Subject: Welding robot arm for our compact cells

Hello,

We build small welding cells and sell them through dealers to fabrication shops. We need our own floor-mounted six-axis arm for MIG/MAG welding, with the torch cable passing through a hollow wrist so that it can't snag on the work. We expect to build 400 a year.

The arm must reach 1,421 mm from the waist axis to the wrist centre. It must carry 6 kg at the flange, with the centre of gravity 100 mm ahead of the flange and 50 mm off its axis. It also carries a wire feeder of up to 10 kg and a 15 kg wire spool, 270 mm across and 100 mm wide. With all of this on board it should stay under 200 kg, so that a dealer can set it down with a light hoist.

We want at least 150°/s on the three main axes and 250°/s on the wrist axes. The waist should turn ±140°, the wrist should bend ±110° and the torch should twist ±300°. The wire tip should repeat within ±0.1 mm. Welding is at up to 350 A, 50 % duty, with 1.2 mm wire. The three main axes need mechanical end stops.

The arm bolts to our skid with four M16 bolts on a 220 mm square. The tool flange is ISO 9409-1-63-4-M6. Our torch has a 22 mm cable. Expect spatter, grinding dust and splashes: IP54.

A dealer's fitter must be able to change the torch cable and reset the axis zeros on site with hand tools.

We have a machine shop, sheet-metal and paint departments and an assembly hall. Our suppliers cover casting, forging, gears, plastics, tube work, electronics and standard drive parts.

Regards,
Head of Product, welding cells

# The design

**1. What each joint must hold**

The worst pose is the arm stretched out level. Link masses are estimates. At the shoulder (J2), lower arm, elbow, feeder, forearm, wrist and payload give 9.81 × (17×0.29 + 28×0.61 + 10×0.36 + 11×0.99 + 3.2×1.33 + 6×1.48) ≈ 490 N m.

| Axis | Static need, N m | Rated / peak, N m | Speed |
|---|---|---|---|
| J1 waist | inertia only | 410 / 1,030 | 175°/s |
| J2 shoulder | 490 | 540 / 1,370 | 175°/s |
| J3 elbow | about 125, feeder's balance ignored | 245 / 610 | 185°/s |
| J4 roll | under 20 | 36 / 108 | 330°/s |
| J5 bend | about 15 | 20 / 52 | 360°/s |
| J6 twist | 59 N × 0.05 m = 2.9 | 11 / 34 | 600°/s |

Stretched out, the same masses have about 59 kg m² about J1. The peak torque brings them to speed in roughly 0.2 s, rotor inertia apart.

**2. Links in series, with the elbow drive on the elbow**

Reach is 150 + 590 + √(645² + 220²) = 1,421 mm. A parallelogram would let the elbow's 10.6 kg motor and reducer sit at the shoulder and save 10.6 × 9.81 × 0.59 = 61 N m. But I want 173° of elbow swing, so that the torch can also work close to the base. A crank square to its rod at mid-swing keeps only cos 86.5° = 6 % of its lever at the ends. The drive goes on the joint.

**3. Feeder behind the elbow, spool on the turret**

The feeder stands behind the elbow, in line with J4, so it partly balances the forearm and the torch cable runs straight in. Putting the 15.7 kg spool there too would add 15.7 × 9.81 × 0.36 = 55 N m at J2 and use up its whole rating. The spool therefore rides on the turret and feeds through a loose conduit.

**4. A waist with cables in the middle**

Nine lines cross J1. A motor on the axis would push them outside, where they would wrap round the turret. Instead a 2 kW motor stands 100 mm off the axis. A 24-tooth pinion drives a 76-tooth wheel on a hollow 32.5:1 cycloidal reducer, 103:1 in all. A fixed steel tube with a 50 mm bore shields the lines, which fill 44 % of it (sum of d² = 1,098 against 2,500). They twist 165° over at least 460 mm, or 359°/m. That needs cable rated for 360°/m.

**5. Shoulder and elbow joints**

Each has a motor on its axis and a cycloidal reducer, 105:1 and 81:1, whose own main bearings carry the next link. The lower arm is clamped to J2 by eight M10 class 12.9 screws. At about 46 kN each, friction holds 8 × 46,000 × 0.15 × 0.039 = 2,150 N m, against a peak of 1,370. Steel pressure rings keep the screw heads from sinking into the aluminium. A pilot centres each carrier and a diamond pin sets its angle.

**6. A forearm on one side only**

A fork would hold the wrist on both sides, but a second leg like the first would leave a gap of only 44 mm for the 36 mm torch hose, which has to sway as the wrist bends. One beam on the right leaves the other side open. Both wrist motors and their belts lie in the beam under one cover. The torch cable comes through a hollow size 32 strain-wave unit at J4 and passes beside the beam into J6.

**7. A slim wrist with a hole through it**

J6 must pass a 36 mm hose. A hollow strain-wave unit with a 41 mm bore is 147 mm across. An internal ring gear round a fixed liner lets the wrist ring stay at 116 mm. The J6 motor stays in the forearm and drives through a belt, an 8 mm shaft inside hollow J5, a mitre pair and a 17-tooth pinion, 20:1 in all.

The shafts carry 34 × 17/107 = 5.4 N m at peak. That loads a 3 mm cross pin with 2 × 5,400/8 = 1.35 kN, against its 6.32 kN.

The price is backlash, so both meshes can be set. An eccentric sleeve sets the spur mesh to 0.02 mm, and shims set the mitres to 0.03 mm. At the flange that is 0.02/42.8 + (0.03/10) × 17/107 = 0.94 mrad, or about ±0.05 mm at a wire tip 100 mm off the axis.

**8. Iron below, aluminium above**

Base and turret are ductile iron, because their mass stays near the waist. All castings beyond J2 are A356-T6. At 400 a year, sand casting with cores gives closed, curved links from simple patterns. It asks for 2° of draft on most faces, about 3 mm of machining stock and chills at heavy places. Welded links would need many seams to enclose the same drives.

**9. Lines, live wire and stops**

- Beyond the turret the harness runs in a 35 mm sleeve round the shoulder at 125 mm radius, up the lower arm and over the elbow.
- The torch cable is held only at its ends. A swivel in the torch takes up the turning of J4 and J6.
- Welding current makes the wire live back to the spool. The wire guide is lined with plastic and ceramic, the feeder stands on insulating bushes, and a phenolic disc separates torch from flange.
- J1 to J3 each have the same soft C45 stop pin with a polyurethane buffer. In a full-speed blow the pin bends and is replaced.

**Making**

- Castings: milled, drilled, painted with fits masked.
- J1 gears and J6 pinion: 16MnCr5, turned, hobbed, case-hardened, J1's teeth then ground. J6 ring gear: quenched and tempered 42CrMo4, teeth broached.
- Shafts, sleeves, liners and flange: turned. J4 and J5 pulleys: aluminium, turned and milled.
- Brackets, guards, caps, plates and rings: laser-cut, bent where needed.
- Bought: six servo motors with brakes and absolute encoders, five reducers, belts, mitre gears, bearings, seals, connectors, torch, feeder and spool hub.

**Assembly and service**

1. Press the cable tube into the base. Build the J1 gearing into the turret, set it on the base and bolt it from below.
2. Fit the connector plate, J1 motor, J2 reducer and J2 motor.
3. Bolt on the lower arm, then the elbow with its J3 reducer and J4 drive. Fit the J3 motor.
4. Bolt on the forearm. Build the wrist on the bench, set its meshes and bolt it on.
5. Pin the J6 pulley to its cross shaft. Fit the wrist motors and slide them along their slots to tension the belts. Pull in the harness, grease, and close the covers in liquid gasket.
6. Set zeros with a gauge in the paired 4 mm holes at each joint, before the torch's disc covers the one in the tool flange. Fit torch, feeder and spool.

For service, the torch cable ends in a pin no thicker than itself and is drawn out forward through the arm.

**Check against the brief**

- Reach 1,421 mm: met.
- 6 kg payload and 10 kg feeder: met by calculation on every axis but J2. J2 is to be tested: it has only about 10 % in hand at full stretch, on estimated masses and before cables and the feeder's bracket are counted. All must be weighed and added up before release; above 540 N m, J2 needs a stronger motor and reducer.
- Spool: size met, 270 × 100 mm, on the turret. Its bracket carries 15.7 kg 0.12 m out, or 18 N m, and its strength is still to be worked out.
- Under 200 kg: not shown yet. The estimate is 175 kg, or about 185 kg with the heaviest feeder and payload. The first arm must be weighed; if it is too heavy, the iron castings must get thinner.
- Speeds: met on J1 to J3 and J6: at the speeds asked, J2's motor is the fastest, with 25 × 105 = 2,625 rpm of its rated 3,000. To be tested on J4 and J5: their motors turn at 4,950 and 5,280 rpm at full speed, and at about 3,700 rpm even at 250°/s, above their rated 3,000. Their torque curves must allow that, or faster motors are needed.
- Ranges: met, with ±165° waist, ±130° bend and ±360° twist. Where two ranges together would bring the arm onto its turret, spool or floor, the controller narrows them.
- ±0.1 mm repeatability: to be tested with each point approached from the same side, and missed by calculation if it is reached from both. At full reach with the torch straight out, the wire tip is about 1,421 + 106 + 330 = 1,860 mm from the waist axis. With 0.2 mm of play in the J1 spur pair it would move 0.2/76/32.5 × 1,860 = 0.15 mm, on top of J6's share. Together the two would make 0.15 + 0.09 = 0.24 mm, or ±0.12 mm, before the reducers' own lost motion. The J1 teeth are therefore ground after hardening, to 0.1 mm of play in the pair, which leaves (0.075 + 0.09)/2 = ±0.08 mm. The reducers would have the rest, 0.2 - 0.165 = 0.035 mm, or 0.035/1,860 = 0.02 mrad at J1. Cycloidal reducers commonly lose up to 1 arcmin, or 0.29 mrad, which is 0.54 mm at the tip. So the controller's programs must approach every seam point from the same side, which takes up the play of gears and reducers alike. The test must show that the tip then repeats within ±0.1 mm. The buyer has yet to agree to this rule; without it, the joints need fine encoders on their output sides, since common reducers can't get down to 0.02 mrad.
- 350 A at 50 % duty: 70 mm² cable chosen, heating to be tested.
- Main-axis stops: fitted, to be tested. J1's must take 59 × 3.054²/2 = 275 J from the stretched arm; the force on pin and reducers is to be worked out first.
- Skid and tool flange: met. A 1,370 N m jerk pulls each of two anchor bolts with 1,370/(2 × 0.22) = 3.1 kN, against a proof load of 157 × 0.97 = 152 kN.
- Torch cable: passes the wrist's 38 mm bore in its 36 mm hose. Snagging isn't ruled out: the hose arches 57 mm above the forearm, and needs a guard if it catches in trials.
- IP54: to be tested.
- Cable change and zeroing on site: provided for, to be tried by a fitter; the gauge isn't drawn yet. The insulating disc's skirt covers the gauge hole in the tool flange, so torch and disc must come off before J6 is zeroed.

Trade-offs still open: the elbow's harness loop and the torch hose bend at only two diameters, so they are wear parts. So are the lines through J1, which twist almost to their 360°/m rating at either end of travel. Among them are 200 V and welding leads, so before any arm ships a flex and twist test must set the hours at which they are changed, before insulation or an earth core fails, and a type B residual-current breaker in the controller's cabinet, which isn't in the model yet, must cut the drives' supply on an earth fault. That costs the dealer a planned harness change, which the buyer must first accept. Otherwise the loops must get wider and J1 keep to the ±140° asked, which twists 304°/m. The torch cable has 600 mm free length and needs 593 at full bend, so it must be fitted to length. The feeder and spool brackets need their edges brushed by hand.

design.py (build123d, millimetres) builds the pieces and their assembly, and ends with product, the parts list, where each made piece names the folder of its shop programs. Its other words: bodies: what moves as one, the first standing still; joins: how the copies of a body hold; joints: a tree, each at 0 in the pose drawn; couples: gears, screws, belts and cables; cables: drawn only; order: each copy with the way it comes from, and how far; show: about six seconds of the product at work; stands: false if it is held, hung or bolted down; mounted: what a wall, door or bench holds; yearly: how many are made in a year; spec: the ratings, loads, sizes and flows of such a product; drives: what moves each axis; tools: tool points with their payload; unit: two parts of one bought reducer or screw. Part 1 of 6:

FILE: design.py
"""Six-axis hollow-wrist MIG/MAG welding arm: 6 kg payload, 1,421 mm reach, with torch, wire feeder and spool."""
import math
from bisect import bisect
from collections import namedtuple
from functools import cache
from itertools import accumulate

from build123d import *


# ---------------------------------------------------------------- Kinds of feature
DRILL_POINT, JIG_POINT = 140, 118
# A row of holes in a face that looks along way: d across and depth deep, or tapped M tap; head and sink give a counterbore.
Holes = namedtuple("Holes", "spots way d depth tap head sink pitch reamed point", defaults=(0, 0, 0, 0, 0, 0, False, DRILL_POINT))
# A machined face with stepped bores: (diameter, depth below the face), and its lead-in: FIT where a pilot, seal or bearing sits, RAMP where an O-ring enters.
Seat = namedtuple("Seat", "at way steps")
# A face that is milled flat: its plane, and its size there. Its corners keep the cutter's radius.
Flat = namedtuple("Flat", "plane width height")
FLAT_CORNER = 10
# A seat that a disc cutter makes through a bore: its plane, the cutter's diameter and width, and how far it swings out, and round to each side of x.
BackFace = namedtuple("BackFace", "plane cutter width offset swing")
# A sheet with one bend along x, from 0 to width: the outlines (x, y, corner radius) and holes (x, y, d) of the leg before it and the leg beyond it.
Bent = namedtuple("Bent", "thick radius angle width near far near_holes far_holes")
LEAD_IN, PLAY = 0.5, 0.04
FIT, RAMP, PLAIN_FIT = (LEAD_IN, LEAD_IN), (1.1, 3), (0, 0)  # width and length; the ramp slopes 20 degrees
PITCH = {3: 0.5, 4: 0.7, 5: 0.8, 6: 1.0, 8: 1.25, 10: 1.5, 12: 1.75, 16: 2.0}
CLEARANCE = {3: 3.4, 4: 4.5, 5: 5.5, 6: 6.6, 8: 9, 10: 11, 16: 18}
X, Y, Z = Vector(1, 0, 0), Vector(0, 1, 0), Vector(0, 0, 1)
UP = (Align.CENTER, Align.CENTER, Align.MIN)


def frame(origin, z_dir, x_dir, turn=0):
    """A unit's place in its link, turned about its own axis."""
    return Plane(Plane(origin, x_dir=x_dir, z_dir=z_dir).location * Rot(0, 0, turn))


def polar(radius, angle):
    return radius * math.cos(math.radians(angle)), radius * math.sin(math.radians(angle))


def ring(plane, z, pcd, count, start=0, keep=None):
    """Evenly spaced places on a bolt circle; keep names those that are used."""
    return [plane.from_local_coords((*polar(pcd / 2, start + 360 * k / count), z)) for k in keep or range(count)]


def zero_hole(at, way):
    """One of a pair across a joint. With the joint at zero the two are parallel and take the pins of the mastering gauge."""
    return Holes([Vector(at)], way, 4, 6, reamed=True, point=JIG_POINT)


# ---------------------------------------------------------------- Axes and pose
SHOULDER_AHEAD, SHOULDER_HEIGHT = 150, 345
ARM_LENGTH, ELBOW_RISE, FOREARM_LENGTH, WRIST_LENGTH = 590, 220, 645, 106
POSE_J2, POSE_J3, POSE_J5 = -12, -16.5, 84  # forward and down are positive
RANGE_J1, RANGE_J2, RANGE_J3, RANGE_J4, RANGE_J5, RANGE_J6 = (-165, 165), (-75, 135), (-90, 83), (-180, 180), (-130, 130), (-360, 360)
SKID = 18  # the anchor bolts reach this far into the cell's skid, which is left out
GROUND = Pos(0, 0, SKID)  # base and turret; origin on the sole
ARM = GROUND * Pos(0, -SHOULDER_AHEAD, SHOULDER_HEIGHT) * Rot(POSE_J2, 0, 0)  # origin on J2, z along the lower arm
ELBOW = ARM * Pos(0, 0, ARM_LENGTH) * Rot(POSE_J3, 0, 0)  # origin on J3, -y along the forearm
FOREARM = ELBOW * Pos(0, -FOREARM_LENGTH, ELBOW_RISE)  # origin at the wrist centre
WRIST = FOREARM * Rot(POSE_J5, 0, 0)  # -y along J6

# ---------------------------------------------------------------- Bought units
Servo = namedtuple("Servo", "square flange pilot pilot_height pcd screw shaft shaft_length stator brake encoder bearing drum")
MAIN_SERVO = Servo(110, 12, 95, 5, 130, 8, 19, 55, 118, 40, 34, (20, 47, 14), 56)  # 2 kW, 6.4 N m
J3_SERVO = MAIN_SERVO._replace(stator=92)  # 1.2 kW, 3.8 N m
J4_SERVO = Servo(60, 6, 50, 3, 70, 4, 14, 26, 74, 30, 22, (15, 32, 9), 30)  # 400 W, 1.27 N m
WRIST_SERVO = Servo(80, 8, 70, 3, 90, 5, 11, 27, 34, 16, 12, (12, 28, 8), 44)  # 200 W, 0.64 N m
KEY_WIDTH, KEY_LENGTH, KEY_SUNK, KEY_FROM_END, KEYWAY_TO = 6, 25, 3.5, 4, 12.3  # DIN 6885 A for a 19 mm shaft
SHAFT_FLAT = 0.5
POWER_SOCKET, SIGNAL_SOCKET, SOCKET_HEIGHT, SOCKET_THREAD = 23, 17, 16, 8  # M23 x 1 and M17 x 1 motor sockets
BRAKE_LUG_PITCH, BRAKE_LUG_DEPTH = 30, 8  # the motors are ordered with two M5 holes in the brake housing
JOURNAL_PLAY, MOTOR_SEAL = 0.1, (30, 4)  # the 2 kW motors are ordered with an oil seal in the pilot, which closes the J1 gear room

Cycloid = namedtuple("Cycloid", "od body flange_from flange_to length pcd screws screw carrier out_pcd out_screws out_screw shaft grams")
J1_CYCLOID = Cycloid(190, 160, 30, 50, 68, 175, 8, 8, 136, 100, 8, 10, 70, 11000)
J2_CYCLOID = Cycloid(166, 134, 20, 38, 68, 150, 12, 8, 112, 78, 8, 10, 35, 7400)
J3_CYCLOID = Cycloid(145, 114, 18, 34, 60, 130, 12, 6, 94, 62, 8, 8, 35, 4400)
J1_REDUCER_RATIO, J2_RATIO, J3_RATIO = 32.5, 105, 81
CARRIER_PROUD, CARRIER_THREAD, CARRIER_DOWEL, DOWEL_ANGLE, CARRIER_RECESS = 4, 20, 8, 22.5, 2
# The pilot centres a carrier, and a diamond pin turns it to its place: the two lands of its head lie along the bolt circle.
# Its shank is pressed in up to the shoulder, and the floor of the carrier's hole keeps it from coming out
DIAMOND_HEAD, DIAMOND_PLAY, DIAMOND_LAND, DIAMOND_ANGLE, DIAMOND_SHANK, DIAMOND_GRIP = 9.5, 0.02, 2, 35, (6, 8), 0.02
RING_CORD, RING_FROM_FLANGE, RING_GROOVE = 3, 6, (4, 2.4)
J1_BORE, J1_SPIGOT, J1_SPIGOT_HEIGHT, J1_SPIGOT_PCD = 57, 94, 8, 82
INPUT_PROUD, INPUT_SOCKET = 14, 41.2  # the motor's shaft ends just off the socket's floor

Wave = namedtuple("Wave", "od flange pcd screw body depth out_z bore shaft out_d out_pcd out_screws out_screw in_z in_d in_pcd in_screw dowel")
WAVE_32 = Wave(147, 11, 132, 5, 115, 32.5, 25, 41, 49, 97, 72, 12, 5, -39.5, 60, 51, 4, 195)
WAVE_20 = Wave(95, 5, 84, 3, 74, 23.5, 12, 21, 26, 62, 46, 8, 4, -29.5, 34, 27.5, 3, 22.5)
WAVE_SCREWS, WAVE_START, WAVE_PROUD, WAVE_RECESS, WAVE_DOWEL = 12, 15, 4, 2.5, 4
J4_REDUCER_RATIO, J5_REDUCER_RATIO = 50, 80

BELT_PITCH, BELT_BACK, BELT_LAND, BELT_TOOTH = 3, 0.8, 0.38, (0.85, 0.4, 1.15)  # HTD 3M
GROOVE_CUTS = ((2, 0.28), (3, -1))  # the groove and its flared mouth: diameter, and how far its centre is sunk in the rim
Belt = namedtuple("Belt", "teeth driven motor width")
J4_BELT, J5_BELT, J6_BELT = Belt(100, 72, 40, 9), Belt(260, 44, 40, 6), Belt(320, 64, 20, 9)


def pitch_radius(teeth):
    return teeth * BELT_PITCH / (2 * math.pi)


def centres(belt):
    """The distance between the axes at which a belt is taut."""
    r1, r2, c = pitch_radius(belt.driven), pitch_radius(belt.motor), belt.teeth * BELT_PITCH / 2
    for _ in range(20):
        a = math.asin((r1 - r2) / c)
        c = (belt.teeth * BELT_PITCH - r1 * (math.pi + 2 * a) - r2 * (math.pi - 2 * a)) / (2 * math.cos(a))
    return c


CROSS_BEARING, PINION_BEARING, BEARING_FLANGE = (8, 16, 5), (8, 22, 7), (25, 1.5)  # 688, 608 and the flange of an F608
J1_BEARING, J6_BEARING = (70, 90, 10), (70, 100, 13)  # 6814, and crossed rollers
BEARING_GRIP, BOND_GAP = 0.03, 0.03  # an M7 seat, and the play that retaining compound fills
TUBE_SEAL, INPUT_SEAL, FLANGE_SEAL, LINER_SEAL, SEAL_RAMP = (55, 72, 8), (35, 52, 7), (80, 95, 8), (45, 52, 4), (1, 3)
GROMMET_HOLE, SHEET, BRACKET_THICK = 40, 3, 8
GREASE_PLUG, DECK_PLUG, PLUG_LENGTH, PLUG_PITCH = 8, 10, 8, 1  # DIN 906 M8 x 1 and M10 x 1
Fitting = namedtuple("Fitting", "thread pitch bore conduit")
LEAD_FITTING, HARNESS_FITTING, FITTING_LENGTH = Fitting(25, 1.5, 20, 28), Fitting(36, 2, 29, 35), 26
STOP_PIN, STOP_PIN_LENGTH, STOP_NECK, STOP_HEAD, STOP_BOSS = 22, 52, 24, (34, 3), 40  # the same pin on J1, J2 and J3
BUFFER, BUFFER_LENGTH, KNOCK_OUT = 44, 26, 8

# Cables over their sheaths
MAIN_POWER, ARM_POWER, J3_POWER, SMALL_POWER, WELD_CABLE = 12.5, 15, 10.5, 7, 16
MAIN_SIGNAL, ARM_SIGNAL, SMALL_SIGNAL, FEEDER_LEAD, EARTH_CORE = 6.5, 12, 5.5, 7, 3.4
GAS_HOSE, TORCH_CABLE, TORCH_HOSE, SLEEVE, WRAP = 8, 22, 36, HARNESS_FITTING.conduit, 45
CLAMP_WALL, CLAMP_WIDTH, CLAMP_LUG, CLAMP_REACH = 2.8, 15, 2.2, 9  # DIN 3016 clamps; the M6 screw stands CLAMP_REACH beside the cable
# What passes J1: diameter and place in the bundle. It fills 44 % of the tube.
J1_BUNDLE = {"J1 power": (MAIN_POWER, 2.5, 16), "J2 power": (MAIN_POWER, 14.5, 7), "arm power": (ARM_POWER, -12, 8.5), "weld": (WELD_CABLE, -11, -9),
             "J1 signal": (MAIN_SIGNAL, 15, -12), "J2 signal": (MAIN_SIGNAL, 18.5, -4), "arm signal": (ARM_SIGNAL, 4, -16), "gas": (GAS_HOSE, 0, 0), "earth": (EARTH_CORE, -20, -0.5)}
J4_BUNDLE = {"J5 power": (SMALL_POWER, -10, 10), "J6 power": (SMALL_POWER, -14, 2.5), "J6 signal": (SMALL_SIGNAL, -14, -5.5), "J5 signal": (SMALL_SIGNAL, -8.5, -12), "torch": (TORCH_CABLE, 5, 0)}
WRIST_LEADS = {"J5 power": (SMALL_POWER, 3, 6), "J6 power": (SMALL_POWER, -4.5, 3), "J6 signal": (SMALL_SIGNAL, -4, -5.5), "J5 signal": (SMALL_SIGNAL, 4.5, -5)}
J1_INSERT, J4_INSERT, LEAD_INSERT, INSERT_SQUEEZE = (62, 12), (44, 8), (24, 18), 1.6  # slit rubber inserts that seal round the bundles
INSERT_RIM, MEMBRANE, CABLE_PLAY = 4, 2, 0.6  # those of J1 and J4 are a rim with a greased membrane, in which each cable turns and slides

# ---------------------------------------------------------------- Base and J1
STOCK, DRAFT, END_STOCK, END_DRAFT = 3, 2, 5, 1.1
FOOT, FOOT_CORNER, FOOT_HEIGHT, ANCHOR_SQUARE = 260, 25, 19, 220
BASE_FOOT_R, BASE_TOP_R, BASE_HEIGHT, BASE_CUP_R, BASE_WALL = 116, 106.5, 148, 98, 12
DECK_TOP, DECK_UNDER, DECK_SEAT, DECK_BOSS = 112, 97, 94, 126
BOX_HALF, BOX_REAR, BOX_HEIGHT, BOX_WALL = 94, 205, 128, 10  # connector box
WINDOW, WINDOW_CORNER, PLATE_MIDDLE = (148, 90), 12, 64
PLATE, PLATE_THICK, PLATE_SCREW_X, PLATE_SCREW_Z = (176, 118), 4, 80, 52
STOP_FACE, STOP_WIDTH, STOP_THICK, STOP_FROM, STOP_TO, STOP_SCREW_Z = -111, 22, 34, 60, 160, (78, 106)
CHEEK, CHEEK_FRONT, CHEEK_TOP = 16, -129, 130  # the stop block lies in a slot between two cheeks, which take the blow
J1_MOTOR_ANGLE, J1_MODULE, J1_WHEEL_TEETH, J1_PINION_TEETH = 65, 2, 76, 24
J1_CENTRES = J1_MODULE * (J1_WHEEL_TEETH + J1_PINION_TEETH) / 2
J1_UNIT = frame((0, 0, DECK_TOP - CARRIER_RECESS), Z, X, J1_MOTOR_ANGLE)
J1_TUBE_SEAT, J1_TUBE_OD, J1_TUBE_ID, J1_TUBE_TOP = 53, TUBE_SEAL[0], 50, 229
BUSH_OD, BUSH_GRIP, BUSH_LENGTH, BUSH_FLARE = 60, 4, 10, 4
# The bush hangs on the tube's end by a bead that snaps into a groove: diameter and length of each, the bore behind the bead, and the bead's lead-in
BUSH_BEAD, TUBE_GROOVE, BUSH_BORE, BEAD_RAMP = (52.3, 2), (52.2, 2.15), 53.2, (0.5, 1.4)

BASE_SOLE = Seat((0, 0, 0), -Z, [(470, 0)])
BASE_UNDER = Seat((0, 0, DECK_SEAT), -Z, [(DECK_BOSS, 0)])
BASE_RIM = Seat((0, 0, BASE_HEIGHT), Z, [(2 * BASE_TOP_R + 30, 0)])
BASE_DECK = Seat((0, 0, DECK_TOP), Z, [(J1_CYCLOID.carrier, CARRIER_RECESS, FIT), (J1_TUBE_SEAT, DECK_TOP - DECK_SEAT + 1, FIT)])
ANCHOR_HOLES = Holes([Vector(x * ANCHOR_SQUARE / 2, y * ANCHOR_SQUARE / 2, FOOT_HEIGHT) for x, y in ((1, 1), (-1, 1), (-1, -1), (1, -1))], Z, CLEARANCE[16], FOOT_HEIGHT, head=30, sink=2)
J1_CARRIER_HOLES = Holes(ring(J1_UNIT, DECK_SEAT - J1_UNIT.origin.Z, J1_CYCLOID.out_pcd, J1_CYCLOID.out_screws), -Z, CLEARANCE[10], DECK_TOP - DECK_SEAT)
J1_DOWEL_HOLE = Holes(ring(J1_UNIT, 0, J1_CYCLOID.out_pcd, 1, DOWEL_ANGLE), Z, DIAMOND_SHANK[0], DIAMOND_SHANK[1] + 1, reamed=True)
PLATE_HOLES = Holes([Vector(x * PLATE_SCREW_X, BOX_REAR, PLATE_MIDDLE + z * PLATE_SCREW_Z) for x in (-1, 0, 1) for z in (-1, 1)], Y, depth=BOX_WALL + 8, tap=5)
DECK_HOLES = Holes(ring(Plane.XY, DECK_TOP, 164, 4, 45), Z, depth=DECK_TOP - DECK_UNDER + 2, tap=DECK_PLUG, pitch=PLUG_PITCH)  # they hold the casting on the mill, and are plugged
WEEP_HOLES = [Holes([way * (BASE_TOP_R + 3) + Z * (DECK_TOP + 3.5)], way, 6, 22) for way in (X, -X)]  # they drain the cup outward
SOLE_DOWEL_HOLES = Holes(ring(Plane.XY, 0, 236, 2), -Z, 10, 12, reamed=True)  # for a round and a diamond pin in the skid
BASE_CLAMP_X, BASE_CLAMP_Y, BASE_POST, BASE_SPOT = 16, 118, 15, 20
BASE_POST_SEAT = Seat((BASE_CLAMP_X + WRAP / 2 + CLAMP_REACH, BASE_CLAMP_Y, DECK_SEAT), -Z, [(BASE_SPOT, 0)])
BASE_POST_HOLE = Holes([Vector(BASE_POST_SEAT.at)], -Z, depth=10, tap=6)
EARTH_BOSS = 16  # each earth core has a boss of its own, faced and left bare
BASE_EARTH_SEATS = [Seat(Vector(*polar(80, a), DECK_SEAT), -Z, [(BASE_SPOT, 0)]) for a in (155, 115)]
BASE_EARTH_HOLES = Holes([seat.at for seat in BASE_EARTH_SEATS], -Z, depth=10, tap=6)
BASE_ZERO = zero_hole((-BASE_TOP_R - 1, 0, BASE_HEIGHT - 7), -X)
STOP_HOLES = Holes([Vector(0, STOP_FACE, z) for z in STOP_SCREW_Z], -Y, depth=16, tap=8)

PANEL = frame((0, BOX_REAR, PLATE_MIDDLE), Y, -X)  # the connector plate: z looks out, y up
SIGNAL_THREAD, WELD_THREAD = 32, 30  # round panel sockets, pitch 1.5
POWER_FLANGE, POWER_HOOD, POWER_CUTOUT, POWER_SCREWS, POWER_BACK = (113, 43, 4.5), (93, 43, 28), (86, 35), (103, 32), 20  # heavy-duty connector, size 16B
POWER_AT, SIGNAL_AT, WELD_AT, GAS_AT, EARTH_AT = (-24, 24), (-54, -25), (12, -25), (-20, -11), (41, -36)  # plugs 42 across go on side by side
BOARD, BOARD_THICK, BOARD_HOLES, BOARD_AT, BOARD_STANDOFF = (40, 58), 1.6, (30, 48), (52, 11), 16
BOARD_PLUGS = (16, -12)  # y of the cell's plug, underneath, and of the encoders' plug
BATTERY_LEAD_AT = (BOARD_AT[0], BOARD_AT[1] - BOARD_PLUGS[0])
BATTERY_BOX, BATTERY_SCREWS, BATTERY_EAR = (22, 52, 18), 61, 2
EARTH_LUG, LUG_THICK, LUG_REACH, LUG_BARREL, EARTH_WASHER = 12, 0.8, 11, 10, (6.4, 11, 0.7)  # and DIN 6798 A, pressed flat
BASE_REAR = Flat(PANEL, 2 * BOX_HALF + 24, BOX_HEIGHT + 24)
BASE_FRONT = Flat(frame((0, STOP_FACE, STOP_FROM + 40), -Y, X), STOP_WIDTH + 0.05, 80 + 2 * FLAT_CORNER)

# ---------------------------------------------------------------- Turret and J2
CASE_R, CASE_FROM, CASE_TO, CASE_EDGE = 107, J1_UNIT.origin.Z + J1_CYCLOID.flange_to, 234, 16
SKIRT = BASE_HEIGHT + 4  # the turret's lower edge hides the reducer's flange
GEAR_ROOM_TOP = 208  # the wheel's bearing lies above it, in the grease, and the tube's seal above the bearing
J1_HUB_TOP = GEAR_ROOM_TOP + J1_BEARING[2]
TUBE_SEAL_TO = J1_HUB_TOP + 1 + TUBE_SEAL[2]
PAD_HALF, PAD_FROM, PAD_TOP, PAD_SIDE, PAD_RIGHT = 62, 178, 242, 106, -66
J1_MOTOR = frame((*polar(J1_CENTRES, J1_MOTOR_ANGLE), PAD_TOP), Z, X)
SHOULDER_R, SHOULDER_FROM, MOTOR_FACE = 91, -58, 30
J2_FACE, J3_FACE = -66, -58  # the carriers' output faces
J2_UNIT = frame((J2_FACE, -SHOULDER_AHEAD, SHOULDER_HEIGHT), X, Y)
J2_MOTOR = frame((MOTOR_FACE, -SHOULDER_AHEAD, SHOULDER_HEIGHT), X, Y)
LIFT_BOSS, LIFT_TOP = 40, 448
J1_STOP_R, J1_STOP_SEAT, J2_STOP_R, J2_STOP_MARGIN, J2_LUG_R = 134, STOP_TO + 2, 116, 11.5, 126  # the buffers touch about a degree past the ranges
# Rows: height, back and front (forward is positive), right and left side, fullness, parting
TURRET_NECK = [(186, 20, 98, -62, 62, 3.5, 0), (235, 38, 124, -56, 46, 3.5, 0), (275, 50, 166, -52, 27, 4, 0), (330, 64, 190, -50, 25, 4, 0)]

TURRET_UNDER = Seat((0, 0, SKIRT), -Z, [
    (2 * CASE_R + 6, 0), (J1_CYCLOID.od + 2, CASE_FROM - SKIRT), (J1_CYCLOID.body, GEAR_ROOM_TOP - SKIRT, RAMP), (J1_BEARING[1] - BEARING_GRIP, J1_HUB_TOP - SKIRT, FIT),
    (J1_BEARING[1] - 6, J1_HUB_TOP + 1 - SKIRT), (TUBE_SEAL[1], TUBE_SEAL_TO - SKIRT, FIT), (J1_BORE, PAD_TOP + END_STOCK - SKIRT)])
GUIDE_BOSS = 90
TURRET_GUIDE = BackFace(frame((0, 0, PAD_TOP), Z, Y), J1_BORE - 1, J1_INSERT[1], 18, 110)
TURRET_INSERT = Seat((0, 0, PAD_TOP), Z, [J1_INSERT])
TURRET_TOP = Flat(frame(((PAD_SIDE + PAD_RIGHT) / 2, J1_MOTOR.origin.Y, PAD_TOP), Z, X), PAD_SIDE - PAD_RIGHT + 16, 2 * PAD_HALF + 12)
TURRET_MOTOR = Seat(J1_MOTOR.origin, Z, [(MAIN_SERVO.pilot, 7, FIT), (58, 58)])
TURRET_LIFT = Seat((0, -SHOULDER_AHEAD, LIFT_TOP), Z, [(LIFT_BOSS + 6, 0)])
TURRET_STOP = Seat((0, J1_STOP_R, J1_STOP_SEAT), -Z, [(BUFFER + 2, 0)])
SHOULDER_RIGHT = Seat((SHOULDER_FROM, -SHOULDER_AHEAD, SHOULDER_HEIGHT), -X, [
    (2 * SHOULDER_R + 4, 0), (J2_CYCLOID.od + 2, J2_FACE + J2_CYCLOID.flange_to - SHOULDER_FROM), (J2_CYCLOID.body, 62, RAMP), (INPUT_SEAL[1], 62 + INPUT_SEAL[2], FIT)])
SHOULDER_LEFT = Seat(J2_MOTOR.origin, X, [(2 * SHOULDER_R + 4, 0), (MAIN_SERVO.pilot, 7, FIT), (42, 20)])
TURRET_SIDE = Seat((PAD_SIDE, J1_MOTOR.origin.Y, (PAD_FROM + PAD_TOP) / 2), X, [(150, 0)])
J1_CASE_HOLES = Holes(ring(J1_UNIT, J1_CYCLOID.flange_to, J1_CYCLOID.pcd, J1_CYCLOID.screws, 22.5), -Z, depth=18, tap=8)
CLAMP_HOLES = Holes([J1_CASE_HOLES.spots[k] for k in (2, 3, 5, 6)], -Z, 6.8, CASE_TO + 3 - CASE_FROM)  # four of them go through, to hold the casting on the mill
J1_MOTOR_HOLES = Holes(ring(J1_MOTOR, 0, MAIN_SERVO.pcd, 4, 45), Z, depth=16, tap=8)
J2_CASE_HOLES = Holes(ring(J2_UNIT, J2_CYCLOID.flange_to, J2_CYCLOID.pcd, J2_CYCLOID.screws, 15), -X, depth=15, tap=8)
J2_MOTOR_HOLES = Holes(ring(J2_MOTOR, 0, MAIN_SERVO.pcd, 4, 45), X, depth=16, tap=8)
LIFT_HOLE = Holes([Vector(TURRET_LIFT.at)], Z, depth=24, tap=12)  # for a hoisting eye
J1_STOP_HOLE = Holes([Vector(TURRET_STOP.at)], -Z, STOP_PIN, STOP_PIN_LENGTH + 1, reamed=True)
TURRET_ZEROS = zero_hole((-CASE_R - 0.5, 0, SKIRT + 5), -X), zero_hole((SHOULDER_FROM + 8, -SHOULDER_AHEAD - SHOULDER_R, SHOULDER_HEIGHT), -Y)
SPOOL_BRACKET_HOLES = Holes([Vector(TURRET_SIDE.at) + (0, y, z) for y in (-24, 24) for z in (-14, 14)], X, depth=16, tap=8)
# The harness guide's foot presses the J1 insert home. Its upright points to the right and rearward, and carries the sleeve's first clamp
GUIDE_THICK, GUIDE_WIDTH, GUIDE_FROM, GUIDE_ASIDE, GUIDE_SCREWS, GUIDE_CLAMP_X, SLEEVE_HEIGHT = 4, 116, -187, 34, (37, 12), -175, 298
GUIDE_SWING = Rot(0, 0, -45)
HARNESS_GUIDE_AT = Plane(GUIDE_SWING * Pos(GUIDE_FROM, GUIDE_ASIDE, PAD_TOP))
HARNESS_GUIDE_HOLES = Holes([Vector(x * GUIDE_SCREWS[0], y * GUIDE_SCREWS[1], PAD_TOP) for x in (-1, 1) for y in (-1, 1)], Z, depth=10, tap=6)
GUIDE_CLAMP = Plane(GUIDE_SWING * frame((GUIDE_CLAMP_X, GUIDE_ASIDE + GUIDE_THICK, SLEEVE_HEIGHT), -Y, -Z).location)
HARNESS_GUIDE = Bent(
    GUIDE_THICK, GUIDE_THICK, 90, GUIDE_WIDTH, [(0, -24, 6), (171, -77, 10), (196, -71, 10), (224, -43, 10), (231, -14, 6), (208, 9, 6), (185, 9, 6), (153, -23, 6), (GUIDE_WIDTH, -4, 0)],
    [(GUIDE_WIDTH, 14, 6), (28, 56, 6), (0, 56, 6)],
    [(*tuple(HARNESS_GUIDE_AT.to_local_coords(p))[:2], d) for p, d in [(Vector(TURRET_INSERT.at), J1_TUBE_ID + 2), *((p, CLEARANCE[6]) for p in HARNESS_GUIDE_HOLES.spots)]],
    [(GUIDE_CLAMP_X - GUIDE_FROM, SLEEVE_HEIGHT - SLEEVE / 2 - CLAMP_REACH - PAD_TOP - 2 * GUIDE_THICK, CLEARANCE[6])])
J1_GREASE_SEAT = Seat((65, -32, CASE_TO), Z, [(16, 0)])
J1_GREASE_HOLE = Holes([Vector(J1_GREASE_SEAT.at)], Z, depth=CASE_TO - GEAR_ROOM_TOP + 2, tap=6)
OUTLET_BOSS, OUTLET_AT = 32, Vector(0, -CASE_R - 9, 202)
J1_OUTLET = Holes([OUTLET_AT], -Y, depth=-OUTLET_AT.Y - J1_CYCLOID.body / 2 + 4, tap=GREASE_PLUG, pitch=PLUG_PITCH)  # each gear room has an outlet, opened while it is greased
J2_OUTLET = Holes([J2_MOTOR.origin - Z * 61], X, depth=28, tap=GREASE_PLUG, pitch=PLUG_PITCH)

J1_WHEEL_FROM = J1_UNIT.origin.Z + J1_CYCLOID.length + J1_SPIGOT_HEIGHT  # the wheel's seat on the input shaft
J1_WHEEL_WIDTH, J1_WHEEL_RECESS, J1_WHEEL_NAVE = 14, 4, 104
J1_PINION_WIDTH, J1_PINION_HUB, J1_PINION_LENGTH, J1_PINION_SCREW, J1_PINION_FROM = 16, 36, 36, 24, 186
J1_BACKLASH, J6_BACKLASH, MITRE_BACKLASH = 0.05, 0.01, 0.015  # of each wheel of a pair; J1's teeth are ground after hardening

# ---------------------------------------------------------------- Lower arm
ARM_PARTING, ARM_WALL = -90, 9
ARM_ROWS = [(*row, 5, ARM_PARTING) for row in [
    (-80, -80, 80, -136, -69), (15, -79, 79, -138, -69), (70, -70, 70, -144, -72), (140, -64, 62, -149, -75), (270, -60, 56, -150, -75),
    (400, -58, 50, -139, -72), (500, -56, 50, -123, -66), (575, -62, 62, -111, -61), (654, -64, 64, -109, -61)]]
ArmHub = namedtuple("ArmHub", "z unit face seat cap boss opening cap_pcd")  # x of the carrier's face, the screws' seat and the cap
J2_HUB = ArmHub(0, J2_CYCLOID, J2_FACE, -86, -146, 138, 108, 123)
J3_HUB = ArmHub(ARM_LENGTH, J3_CYCLOID, J3_FACE, -76, -118, 114, 86, 100)
PRESSURE_RING, J3_STOP_R, J3_STOP_ANGLE, J3_STOP_MARGIN = 5, 96, 20, 14  # the J3 pin stands that far forward of the arm's middle


def hub_frame(hub):
    return frame((hub.face, 0, hub.z), X, Y)


def hub_inside(hub):
    return Seat((hub.face + CARRIER_RECESS, 0, hub.z), X, [(hub.boss + 12, 0), (hub.unit.carrier, CARRIER_RECESS, FIT)])


def hub_outside(hub):
    return Seat((hub.cap, 0, hub.z), -X, [(hub.boss + 6, 0), (hub.opening - 6, hub.seat - hub.cap)])


def hub_holes(hub):
    return Holes(ring(hub_frame(hub), hub.seat - hub.face, hub.unit.out_pcd, hub.unit.out_screws), -X, CLEARANCE[hub.unit.out_screw], hub.face - hub.seat)


def hub_dowel(hub):
    return Holes(ring(hub_frame(hub), 0, hub.unit.out_pcd, 1, DOWEL_ANGLE), X, DIAMOND_SHANK[0], hub.face - hub.seat + 1, reamed=True)


def hub_grease(hub):
    return Holes([Vector(hub.seat, 0, hub.z)], -X, depth=hub.face - hub.seat + 2, tap=6)


def cap_holes(hub):
    return Holes(ring(hub_frame(hub), hub.cap - hub.face, hub.cap_pcd, 4, 45), -X, depth=8, tap=4)


J3_STOP_DOWN, J3_STOP_AHEAD = polar(J3_STOP_R, J3_STOP_ANGLE)
ARM_STOPS = [Seat(at, X, [(BUFFER + 6, 0)]) for at in ((-62, 0, J2_STOP_R), (-60, -J3_STOP_AHEAD, ARM_LENGTH - J3_STOP_DOWN))]
ARM_STOP_HOLES = Holes([Vector(seat.at) for seat in ARM_STOPS], X, STOP_PIN, STOP_PIN_LENGTH + 1, reamed=True, point=JIG_POINT)
KNOCK_OUT_HOLES = [Holes([spot], X, KNOCK_OUT, depth) for spot, depth in zip(ARM_STOP_HOLES.spots, (88, 66))]  # a bent pin is driven out from behind
ARM_ZEROS = zero_hole((ARM_PARTING, -80, 0), -Y), zero_hole((ARM_PARTING, 62, ARM_LENGTH - 24), Y)
SLEEVE_Y, SLEEVE_BOSS = 30, 20  # the harness runs up the arm's outer face
SLEEVE_CLAMPS = [frame((x, SLEEVE_Y, z), -X, -Y) for x, z in ((-152, 200), (-137, 440))]
SLEEVE_SEATS = [Seat(at.from_local_coords((SLEEVE / 2 + CLAMP_REACH, 0, 0)), -X, [(SLEEVE_BOSS + 4, 0)]) for at in SLEEVE_CLAMPS]
SLEEVE_HOLES = Holes([seat.at for seat in SLEEVE_SEATS], -X, depth=16, tap=6)
ARM_EARTH_SEAT = Seat(Vector(SLEEVE_CLAMPS[0].origin.X, -2, 280), -X, [(EARTH_BOSS + 4, 0)])
ARM_EARTH_HOLE = Holes([ARM_EARTH_SEAT.at], -X, depth=14, tap=6)
ARM_FOOT = SLEEVE_CLAMPS[0].origin.X - 2  # the J2 boss is cast level with the clamp's, so that the arm lies flat on the mill
ARM_CLAMP_Y, ARM_CLAMP_Z, CLIP_SEATS = (-24, 24), (160, 460), (-151, -131)
ARM_CLAMP_HOLES = Holes([Vector(-60, y, z) for y in ARM_CLAMP_Y for z in ARM_CLAMP_Z], X, 6.8, 91)  # they hold the casting on the mill; two then take the gas hose's clips
HOSE_CLIPS, CLIP_EYE = [frame((x, ARM_CLAMP_Y[0], z), -X, Z) for x, z in zip(CLIP_SEATS, ARM_CLAMP_Z)], 7.5

# ---------------------------------------------------------------- Elbow, J3 and J4
ELBOW_FRONT, J4_SEAT, ELBOW_BULKHEAD, ELBOW_REAR, ELBOW_WALL = -88, -72, -48, 100, 6
# Rows: y, bottom and top from the J4 line, right and left side, fullness; the bulge on the left holds the J4 motor
BARREL_ROWS = [(y, ELBOW_RISE + low, ELBOW_RISE + high, right, left, n, 0) for y, low, high, right, left, n in [
    (ELBOW_FRONT - END_STOCK - 1, -80, 80, -80, 80, 2), (-58, -82, 82, -82, 84, 2), (-38, -83, 83, -82, 98, 2.15), (-16, -83, 85, -82, 112, 2.4),
    (45, -83, 88, -82, 113, 2.4), (ELBOW_REAR + END_STOCK + 1, -83, 88, -82, 113, 2.4)]]
ELBOW_NECK = [(-78, -78, 78, -21, 27, 6, 0), (15, -77, 77, -21, 27, 6, 0), (70, -72, 70, -26, 29, 5, 0), (125, -76, 68, -48, 54, 4, 0), (190, -86, 70, -60, 64, 4, 0)]
NECK_ROOM = [(84, -60, 58, -20, 24, 4, 0), (125, -66, 50, -40, 46, 4, 0), (185, -72, 40, -50, 52, 4, 0)]
ELBOW_RIBS = [((24, -34, 84), (50, -32, 146), 30), ((71, -75, 197), (100, -14, 190), 20)]  # up the neck and along the barrel: from, to and diameter
J3_HUB_R, EAR = 76, (50, 97, -14, 62)  # the ear for the feeder bracket: y and z from, to
J3_LUG, J3_LUG_SIDE = [(62, 0, 0), (100, 0, 3), (93, 62, 16), (74, 72, 4), (44, 43, 0)], -56  # a buttress that grows out of the neck. From its face: radius, and height over the face
J3_UNIT = frame((J3_FACE, 0, 0), X, Y)
GUARD_TILT = 14
J3_MOTOR = frame((MOTOR_FACE, 0, 0), X, Y, GUARD_TILT)
GUARD_AT = frame(J3_MOTOR.from_local_coords((-78, 62, SHEET)), -X, -J3_MOTOR.y_dir)
GUARD = Bent(SHEET, 3, 90, 140, [(0, -22, 4), (140, -22, 4)], [(140, 54, 10), (0, 54, 10)], [(x, -12, CLEARANCE[5]) for x in (42, 82)], [])
J4_UNIT = frame((0, J4_SEAT, ELBOW_RISE), -Y, X)
J4_STANDOFF, J4_PLATE_THICK, J4_PULLEY_FACE = 35, 4, 10
J4_PLATE = frame((0, ELBOW_BULKHEAD + J4_STANDOFF, ELBOW_RISE), Y, X)
J4_MOTOR = frame((centres(J4_BELT), J4_PLATE.origin.Y + J4_PLATE_THICK, ELBOW_RISE), Y, X)
J4_POSTS = [polar(WAVE_32.pcd / 2, a) for a in (60, 120, 240, 300)]
J4_PLATE_OUTLINE = [(96, 31), (62, 31), (42, 65), (-42, 65), (-58, 32), (-58, -32), (-42, -65), (42, -65), (62, -31), (96, -31)]
J4_PULLEY_FLANGE, J4_PULLEY_RECESS = 73, 3
J4_BELT_Y = J4_SEAT - WAVE_32.in_z + 1.5 + J4_PULLEY_FACE / 2
BULKHEAD_FACED = 146
COVER_BOSSES = [(0, 79), (-74, 0), (0, -74), (84, 50), (83, -47)]  # x, and z from the J4 line
ELBOW_COVER_DEPTH, ELBOW_COVER_EDGE, ELBOW_COVER_WALL, ELBOW_COVER_SEAT = 24, 15, 5, 8
CONDUIT_AT, J3_LEAD_AT = Vector(-86, 26, ELBOW_RISE), (40, -40)

ELBOW_RIGHT = Seat((J3_FACE + J3_CYCLOID.flange_to, 0, 0), -X, [(2 * J3_HUB_R + 6, 0), (J3_CYCLOID.body, 28, RAMP), (INPUT_SEAL[1], 28 + INPUT_SEAL[2], FIT)])
ELBOW_EAR = Flat(frame((MOTOR_FACE, (EAR[0] + EAR[1]) / 2, (EAR[2] + EAR[3]) / 2), X, Y), EAR[1] - EAR[0] + 8, EAR[3] - EAR[2] + 8)
ELBOW_LEFT = Seat(J3_MOTOR.origin, X, [(2 * J3_HUB_R + 6, 0), (MAIN_SERVO.pilot, 7, FIT), (42, 20)])
ELBOW_MOUTH = Seat((0, ELBOW_FRONT, ELBOW_RISE), -Y, [(172, 0), (WAVE_32.od + 2, J4_SEAT - ELBOW_FRONT), (WAVE_32.body, ELBOW_BULKHEAD - ELBOW_FRONT + 5, FIT)])
ELBOW_BACK = Seat((14, ELBOW_REAR, ELBOW_RISE), Y, [(220, 0)])
ELBOW_CONDUIT = Seat(CONDUIT_AT, -X, [(60, 0), (HARNESS_FITTING.thread - HARNESS_FITTING.pitch, 20)])
J3_CASE_HOLES = Holes(ring(J3_UNIT, J3_CYCLOID.flange_to, J3_CYCLOID.pcd, J3_CYCLOID.screws, 15), -X, depth=16, tap=6)
J3_MOTOR_HOLES = Holes(ring(J3_MOTOR, 0, MAIN_SERVO.pcd, 4, 45), X, depth=16, tap=8)
GUARD_HOLES = Holes([GUARD_AT.from_local_coords((x, y, SHEET)) for x, y, _ in GUARD.near_holes], X, depth=12, tap=5)
J3_OUTLET = Holes([Vector(5, 0, ELBOW_NECK[0][0])], -Z, depth=23, tap=GREASE_PLUG, pitch=PLUG_PITCH)
FEEDER_BRACKET_HOLES = Holes([Vector(MOTOR_FACE, 83, z) for z in (0, 24, 48)], X, depth=18, tap=8)
J4_CASE_HOLES = Holes(ring(J4_UNIT, 0, WAVE_32.pcd, WAVE_SCREWS, WAVE_START), -Y, depth=11, tap=5)
J4_POST_HOLES = Holes([J4_UNIT.from_local_coords((*p, 0)) for p in J4_POSTS], -Y, depth=ELBOW_BULKHEAD - J4_SEAT + 2, tap=5)
ELBOW_COVER_HOLES = Holes([Vector(x, ELBOW_REAR, ELBOW_RISE + z) for x, z in COVER_BOSSES], Y, depth=11, tap=4)
CONDUIT_HOLE = Holes([CONDUIT_AT], -X, depth=16, tap=HARNESS_FITTING.thread, pitch=HARNESS_FITTING.pitch)
ELBOW_ZEROS = zero_hole((0, 75.5, -24), Y), zero_hole((83.5, J4_SEAT + 6, ELBOW_RISE), X)
COVER_TOP = ELBOW_REAR + ELBOW_COVER_DEPTH
ELBOW_COVER_CLEAR = Holes([p + Y * ELBOW_COVER_DEPTH for p in ELBOW_COVER_HOLES.spots], Y, CLEARANCE[4], ELBOW_COVER_DEPTH, head=8, sink=ELBOW_COVER_DEPTH - ELBOW_COVER_SEAT)
ELBOW_COVER_PORT = Seat((0, COVER_TOP + 2, ELBOW_RISE), Y, [(GROMMET_HOLE + 28, 0), (GROMMET_HOLE, 12)])
ELBOW_COVER_LAND = Seat(Vector(ELBOW_COVER_PORT.at) - Y * SHEET, -Y, [(GROMMET_HOLE + 11, 0)])  # leaves the grommet's panel thickness
J3_LEAD_SEAT = Seat((J3_LEAD_AT[0], COVER_TOP + 2, ELBOW_RISE + J3_LEAD_AT[1]), Y, [(46, 0)])
J3_LEAD_HOLE = Holes([Vector(J3_LEAD_SEAT.at)], Y, depth=12, tap=LEAD_FITTING.thread, pitch=LEAD_FITTING.pitch)

# ---------------------------------------------------------------- Forearm and J5
RIM, COVER_WALL, FOREARM_END = -92, 5, 555
# Rows: y from the wrist centre, half height, inner side, fullness, the cover's crown and its fullness
FOREARM_ROWS = [(-54, 54, -63, 6, -127, 5), (20, 54, -63, 6, -127, 5), (80, 54, -58, 6, -127, 4), (140, 55, -46, 6, -127, 3.4), (220, 58, -33, 6, -126, 3),
                (305, 62, -23, 6, -126, 3), (395, 65, -22, 6, -126, 3), (430, 67, 4, 5, -126, 3), (465, 72, 48, 4, -124, 3),
                (495, 75, 71, 3.6, -120, 3), (FOREARM_END + END_STOCK + 1, 76, 76, 4.4, -113, 3)]
TUB_ROWS = [(46, 47, -70, 6), (125, 48, -69, 6), (160, 50, -50, 6), (220, 53, -39, 6), (296, 56, -28, 8), (395, 59, -28, 8), (462, 60, -28, 8), (505, 61, -40, 6), (530, 62, -41, 6)]
SWING_R, SWING_FACE = 122, -64  # the step that the wrist swings in
CUP_R, CUP_FLOOR, CUP_FLAT = 55, 533, [(-23, 380), (-23, 465), (-35, 510)]
J4_FACE = FOREARM_LENGTH + J4_SEAT - WAVE_32.out_z
J4_OUTPUT = frame((0, J4_FACE + WAVE_32.out_z, 0), -Y, X)
J4_USED = [0, 1, 2, 3, 4, 8, 9, 10, 11]  # the beam stands over the other three threads
J4_LINER_HEAD, J4_LINER_COLLAR, J4_LINER_OD, J4_LINER_ID, J4_LINER_LENGTH, COLLAR = 52, 60, 40, 36, 100, 3
J4_SCREW_SEAT = CUP_FLOOR + 2
J5_SEAT = -68
J5_UNIT = frame((J5_SEAT, 0, 0), X, Y)
J5_FACE = J5_SEAT + WAVE_20.out_z
WRIST_PLATE, WRIST_PLATE_THICK, WRIST_PLATE_SCREWS, SLOT = (82, 108), 4, (20, 49), 4
J5_MOTOR, J6_MOTOR = (frame((RIM, centres(belt), 0), X, Y) for belt in (J5_BELT, J6_BELT))
J5_BELT_X, J6_BELT_X, J5_PULLEY_FACE, J6_PULLEY_FACE, PULLEY_FLANGE, PULLEY_HUB = -102.5, -113.5, 7, 10, 1, (22, 9)
HUB_SCREW_AT = J6_PULLEY_FACE / 2 + PULLEY_FLANGE + PULLEY_HUB[1] / 2
FOREARM_COVER_SCREWS = [(-45, 0), *((y, s * z) for y, z in ((105, 45.5), (250, 51.5), (372, 56), (505, 66)) for s in (1, -1))]
FOREARM_COVER_SEAT, BOSS_R, BOSS_LENGTH = 6, 6, 24  # the screw bosses are short, so that one chill is enough for each
LEAD_INSERT_AT = frame((-28, 502, 0), -X - Y, X - Y)  # the wrist motors' leads pass slantwise into the beam

FOREARM_BACK = Seat((0, FOREARM_END, 0), Y, [(250, 0), (WAVE_32.body + 3, FOREARM_END - J4_FACE - WAVE_RECESS), (WAVE_32.out_d, FOREARM_END - J4_FACE, FIT),
                                            (J4_LINER_COLLAR + 1, FOREARM_END - J4_FACE + COLLAR), (J4_LINER_HEAD, FOREARM_END - CUP_FLOOR + 1, FIT)])
FOREARM_RIM = Flat(frame((RIM, FOREARM_END / 2 - 26, 0), -X, Y), FOREARM_END + 80, 170)
FOREARM_COVER_RIM = FOREARM_RIM._replace(plane=frame(FOREARM_RIM.plane.origin, X, Y))
FOREARM_NOSE = Seat((J5_SEAT, 0, 0), X, [(112, 0), (WAVE_20.body, J5_SEAT - RIM + 0.5, FIT)])
FOREARM_SCREW_SEAT = BackFace(frame((0, J4_SCREW_SEAT, 0), -Y, X), 50, 6, 19, 105)
J4_OUTPUT_HOLES = Holes(ring(J4_OUTPUT, WAVE_32.out_z, WAVE_32.out_pcd, WAVE_32.out_screws, keep=J4_USED), Y, CLEARANCE[5], J4_FACE - J4_SCREW_SEAT)
J4_DOWEL_HOLE = Holes(ring(J4_OUTPUT, WAVE_32.out_z, WAVE_32.out_pcd, 1, WAVE_32.dowel), Y, WAVE_DOWEL, 6, reamed=True)
J5_CASE_HOLES = Holes(ring(J5_UNIT, 0, WAVE_20.pcd, WAVE_SCREWS, WAVE_START), X, depth=10, tap=3)
FOREARM_COVER_HOLES = Holes([Vector(RIM, y, z) for y, z in FOREARM_COVER_SCREWS], -X, depth=10, tap=4)
WRIST_PLATE_HOLES = Holes([m.origin + (0, y * WRIST_PLATE_SCREWS[0], z * WRIST_PLATE_SCREWS[1]) for m in (J5_MOTOR, J6_MOTOR) for y in (-1, 1) for z in (-1, 1)], -X, depth=10, tap=4)
WRIST_LEAD_HOLE = Holes([LEAD_INSERT_AT.from_local_coords((0, 0, LEAD_INSERT[1] + 2))], LEAD_INSERT_AT.z_dir, LEAD_INSERT[0], LEAD_INSERT[1] + 4)
FOREARM_ZEROS = zero_hole((76.5, CUP_FLOOR + 8, 0), X), zero_hole((RIM + 8, 0, 54), Z)
FOREARM_COVER_CLEAR = Holes([p - X * 30 for p in FOREARM_COVER_HOLES.spots], -X, CLEARANCE[4], 30, head=8, sink=30 - FOREARM_COVER_SEAT)

# ---------------------------------------------------------------- Wrist and J6
WRIST_R, WRIST_TOP, WRIST_EDGE, WRIST_HUB_R, WRIST_HUB_LEFT = 58, 40, 9, 37, -21.5
J6 = frame((0, 0, 0), -Y, X)  # z runs from the wrist centre toward the torch
J6_ROOF, J6_ROOM, J6_BEARING_FROM = 52, 95, 72  # the gear room
J6_BEARING_TO = J6_BEARING_FROM + J6_BEARING[2]
WRIST_END, CLAMPING_GAP = J6_BEARING_TO - 2, 0.1  # what clamps a bearing ring stops that far short of its own seat
J6_CLAMPING_GAP = 0.3  # the crossed roller's rings come up to 0.1 under their width
RETAINER_TO, RETAINER_BORE, RETAINER_PCD = 96, 92, 108
J6_MODULE, J6_RING_TEETH, J6_PINION_TEETH, MITRE_MODULE, MITRE_TEETH = 0.8, 107, 17, 1, 20
J6_CENTRES = J6_MODULE * (J6_RING_TEETH - J6_PINION_TEETH) / 2
J6_TEETH_FROM, J6_TEETH_TO, RING_WEB_FROM, RING_WEB_TO, RING_OD, RING_RELIEF, RING_ADDENDUM, RING_PCD = 54.5, 63.5, 66.5, 78, 93, 89, 0.8, 61
MITRE_FACE, MITRE_HUB, MITRE_BACK, MITRE_PIN_AT, MITRE_PIN, NOSE, MITRE_ROOM = 5, 16, 20, 15.5, 3, 11, 24  # back and pin count from the cones' apex
WRIST_SHAFT, SHAFT_FROM_APEX, PINION_BEARING_TO = CROSS_BEARING[0], 7.5, J6_ROOF + CLAMPING_GAP
CROSS_SLEEVE, CROSS_COLLAR, CROSS_RECESS, CROSS_END, CROSS_PIN_LENGTH = 20, 36, 4, -105, 24
# Both J6 meshes are set, to about 3 arcmin at the flange together. First the pinion's eccentric sleeve is turned by two set screws on its flat, which then lock it;
# then shims go from one side of the cross sleeve's collar to the other, which moves one mitre gear into its mate
PINION_SLEEVE, ECCENTRIC, SLEEVE_FLAT, FLAT_AT, FLAT_LENGTH, ADJUSTER_ARM, ADJUSTER_LENGTH = 25, 0.2, 9, 35, 7, 4, 12
MITRE_SHIM = (25, 35, 0.5)  # DIN 988, a pack of leaves
HUB_RECESS, HUB_WEB = 2, 4.5  # of the J5 pulley

J6_LINER_SEAT, J6_LINER_OD, J6_LINER_ID, J6_LINER_TO = 43, LINER_SEAL[0], 38, 86
BELL_MOUTH = [(0, 14), (0.5, 7), (1.6, 1), (2, 0)]  # the liner widens as the torch cable's hose bends: by how much, and how far from its mouth
CROSS = frame((-J6_CENTRES, 0, 0), -X, Y)  # from the mitre gears' apex along the cross shaft
UPRIGHT = frame((-J6_CENTRES, 0, 0), -Y, X)  # and along the pinion shaft
J5_USED = [0, 1, 2, 3, 5, 6, 7]  # the pinion shaft passes over the fifth thread
J5_SCREW_SEAT = J5_FACE + 14

WRIST_SIDE = Seat((J5_FACE - WAVE_RECESS, 0, 0), -X, [(WAVE_20.od, 0), (WAVE_20.out_d, WAVE_RECESS, FIT), (CROSS_COLLAR, WAVE_RECESS + CROSS_RECESS, FIT), (MITRE_ROOM, 33.8)])
WRIST_MOUTH = Seat((0, -WRIST_END, 0), -Y, [
    (2 * WRIST_R + 6, 0), (J6_BEARING[1], WRIST_END - J6_BEARING_FROM, FIT), (J6_ROOM, WRIST_END - J6_ROOF), (J6_LINER_SEAT, WRIST_END - WRIST_TOP + 4, FIT)])
PINION_SLEEVE_TO = PINION_BEARING_TO - BEARING_FLANGE[1]
WRIST_PINION = Seat(UPRIGHT.from_local_coords((0, ECCENTRIC, WRIST_END)), -Y, [(BEARING_FLANGE[0] + 0.8, WRIST_END - PINION_SLEEVE_TO + 0.2), (PINION_SLEEVE, WRIST_END - MITRE_BACK, PLAIN_FIT)])
PINION_BORE = Holes([UPRIGHT.from_local_coords((0, 0, MITRE_BACK))], -Y, PINION_BEARING[1], 13)  # room for the mitre gear
ADJUSTER_HOLES = Holes([UPRIGHT.from_local_coords((s * ADJUSTER_ARM, -WRIST_HUB_R, FLAT_AT)) for s in (-1, 1)], -Z, depth=WRIST_HUB_R - SLEEVE_FLAT - 1, tap=5, head=6, sink=14)
PINION_SCREW_HOLES = Holes([UPRIGHT.from_local_coords((8, y, J6_ROOF)) for y in (-15, 15)], -Y, depth=8, tap=4)  # their washers clamp one bearing's flange; the other bearing floats
J6_GREASE_HOLES = Holes(ring(J6, J6_ROOF, 68, 2, 90), -Y, depth=J6_ROOF - WRIST_TOP + 2, tap=GREASE_PLUG, pitch=PLUG_PITCH)  # filler and outlet
J5_OUTPUT_HOLES = Holes(ring(J5_UNIT, WRIST_HUB_LEFT - J5_SEAT, WAVE_20.out_pcd, WAVE_20.out_screws, keep=J5_USED), X, CLEARANCE[4], WRIST_HUB_LEFT - J5_FACE, head=8, sink=WRIST_HUB_LEFT - J5_SCREW_SEAT)
J5_DOWEL_HOLE = Holes(ring(J5_UNIT, WAVE_20.out_z, WAVE_20.out_pcd, 1, WAVE_20.dowel), -X, WAVE_DOWEL, 6, reamed=True)
RETAINER_TAPS = Holes(ring(J6, WRIST_END, RETAINER_PCD, 12, 15), -Y, depth=9, tap=3)
RETAINER_HOLES = Holes(ring(Plane.XY, RETAINER_TO, RETAINER_PCD, 12, 15), Z, CLEARANCE[3], RETAINER_TO - WRIST_END)
RING_GEAR_HOLES = Holes(ring(Plane.XY, RING_WEB_FROM, RING_PCD, 8, 22.5), -Z, CLEARANCE[4], RING_WEB_TO - RING_WEB_FROM, head=7.5, sink=4)
WRIST_ZEROS = zero_hole((J5_FACE + 14, 0, WRIST_HUB_R + 0.5), Z), zero_hole((0, 6 - J6_BEARING_FROM, -WRIST_R - 0.5), -Z)

# ---------------------------------------------------------------- Tool flange and torch
TOOL = frame((0, -WRIST_LENGTH, 0), -Y, X)  # z along the torch
FLANGE_OD, FLANGE_BORE, FLANGE_PCD, FLANGE_PIN = 80, 40, 63, 6  # ISO 9409-1-63-4-M6
FLANGE_BACK = RING_WEB_TO - WRIST_LENGTH
RING_GEAR_TAPS = Holes(ring(Plane.XY, FLANGE_BACK, RING_PCD, 8, 22.5), -Z, depth=8, tap=4)
FLANGE_TOOL_HOLES = Holes(ring(Plane.XY, 0, FLANGE_PCD, 4, 45), Z, depth=12, tap=6)
FLANGE_PIN_HOLE = Holes(ring(Plane.XY, 0, FLANGE_PCD, 1), Z, FLANGE_PIN, 6, reamed=True)
FLANGE_ZERO = zero_hole((0, -FLANGE_OD / 2, -5), -Y)
DISC_OD, DISC_THICK, DISC_SKIRT, DISC_PILOT, DISC_PILOT_DEPTH = 88, 20, 6, 46, 3
MOUNT_PCD, MOUNT_START, MOUNT_DOWEL, NUT_INSERT = 68, 18, 4, (5, 7, 8)  # the insert's thread, hole and length
DISC_HOLES = Holes(ring(Plane.XY, DISC_THICK, FLANGE_PCD, 4, 45), Z, CLEARANCE[6], DISC_THICK, head=13, sink=12)  # the earthed heads lie 4 below the torch
DISC_PIN_HOLE = Holes(ring(Plane.XY, 0, FLANGE_PCD, 1), -Z, FLANGE_PIN, 6, reamed=True)
MOUNT_HOLES = Holes(ring(Plane.XY, DISC_THICK, MOUNT_PCD, 4, MOUNT_START), Z, NUT_INSERT[1], NUT_INSERT[2] + 1)
MOUNT_DOWEL_HOLE = Holes(ring(Plane.XY, DISC_THICK, MOUNT_PCD, 1, 90 - MOUNT_START), Z, MOUNT_DOWEL, 6, reamed=True)
MOUNT_OD, MOUNT_RING, MOUNT_LENGTH, CONE_FROM, CONE_TO, CONE_END = 82, 8, 34, 59, 32, 120
SWIVEL, SWIVEL_FROM, SWIVEL_TO, SWIVEL_GRIP = 34, 30, 72, 30  # the torch turns without end on its cable
NECK_OD, NECK_BORE, NECK_STRAIGHT, NECK_RADIUS, NECK_ANGLE, NECK_LEG = 19, 9, 164, 70, 35, 42
NOZZLE_OD, NOZZLE_LENGTH = 22, 104
NECK_END = Pos(0, -NECK_RADIUS, NECK_STRAIGHT) * Rot(NECK_ANGLE, 0, 0) * Pos(0, NECK_RADIUS, NECK_LEG)

# ---------------------------------------------------------------- Wire feeder, spool and their brackets
FEEDER, FEEDER_AT, FEEDER_REAR, FEEDER_EDGE, FEEDER_WALL = (156, 230, 138), Vector(42, 310, 124), 112, 8, 3  # its roof falls toward the rear
FEEDER_FEET, FEEDER_SOCKET, FEEDER_NIPPLE = [Vector(x, y, 0) for x in (-66, -42) for y in (-80, 80)], 45, 14
LID_SCREWS = [Vector(FEEDER[0] / 2, y, z) for y, z in ((-32, 68), (-8, 53))]
FEED_ROLL, FEED_ROLL_Y, POWER_PIN = 30, -58, 31  # the torch cable ends in a pin no thicker than itself
FOOT_BUSH, FOOT_BUSH_FLANGE, WASHER = (6.2, 9, 3.5), (16, 2), (6.4, 12, 1.6)  # insulating bushes on both sides of the shelf, and ISO 7089 M6
WELD_PORT, GAS_PORT, CONTROL_PORT = Vector(-FEEDER[0] / 2, -35, 28), Vector(-FEEDER[0] / 2, -75, 28), Vector(0, -FEEDER[1] / 2, 62)
WIRE_LINE = Vector(0, 0, ELBOW_RISE) - Vector(FEEDER_AT.X, 0, FEEDER_AT.Z)  # in the feeder, on the J4 axis
SHELF_BEND, SHELF_END, SHELF_LENGTH, SHELF_WIDTH = 12, 410, 200, 54
SHELF_AT = frame((MOTOR_FACE + BRACKET_THICK, SHELF_END, FEEDER_AT.Z - FOOT_BUSH_FLANGE[1] - BRACKET_THICK - SHELF_BEND), -X, -Y)
FEEDER_BRACKET = Bent(
    BRACKET_THICK, SHELF_BEND, 90, SHELF_LENGTH, [(0, -36, 10), (312, -120, 14), (342, -120, 8), (342, -41, 8), (270, -41, 30), (SHELF_LENGTH, -28, 0)],
    [(SHELF_LENGTH, SHELF_WIDTH, 10), (0, SHELF_WIDTH, 10)], [(*tuple(SHELF_AT.to_local_coords(p))[:2], CLEARANCE[8]) for p in FEEDER_BRACKET_HOLES.spots],
    [(SHELF_END - FEEDER_AT.Y - p.Y, MOTOR_FACE - SHELF_BEND - FEEDER_AT.X - p.X, FOOT_BUSH[1] + 0.2) for p in FEEDER_FEET])
SPOOL_AT, SPOOL_OD, SPOOL_WIDTH, SPOOL_BORE, SPOOL_BARREL, SPOOL_FLANGE, WIRE_OD = Vector(182, 190, 350), 270, 100, 52, 112, 5, 236  # D270 spool
SPOOL = frame(SPOOL_AT, X, Y)
SPINDLE_PCD, SPINDLE_D, HUB_THREAD, HUB_PIN = 44, 20, 48, (44.5, 9)
SPINDLE_FOOT = PAD_SIDE + BRACKET_THICK - SPOOL_AT.X
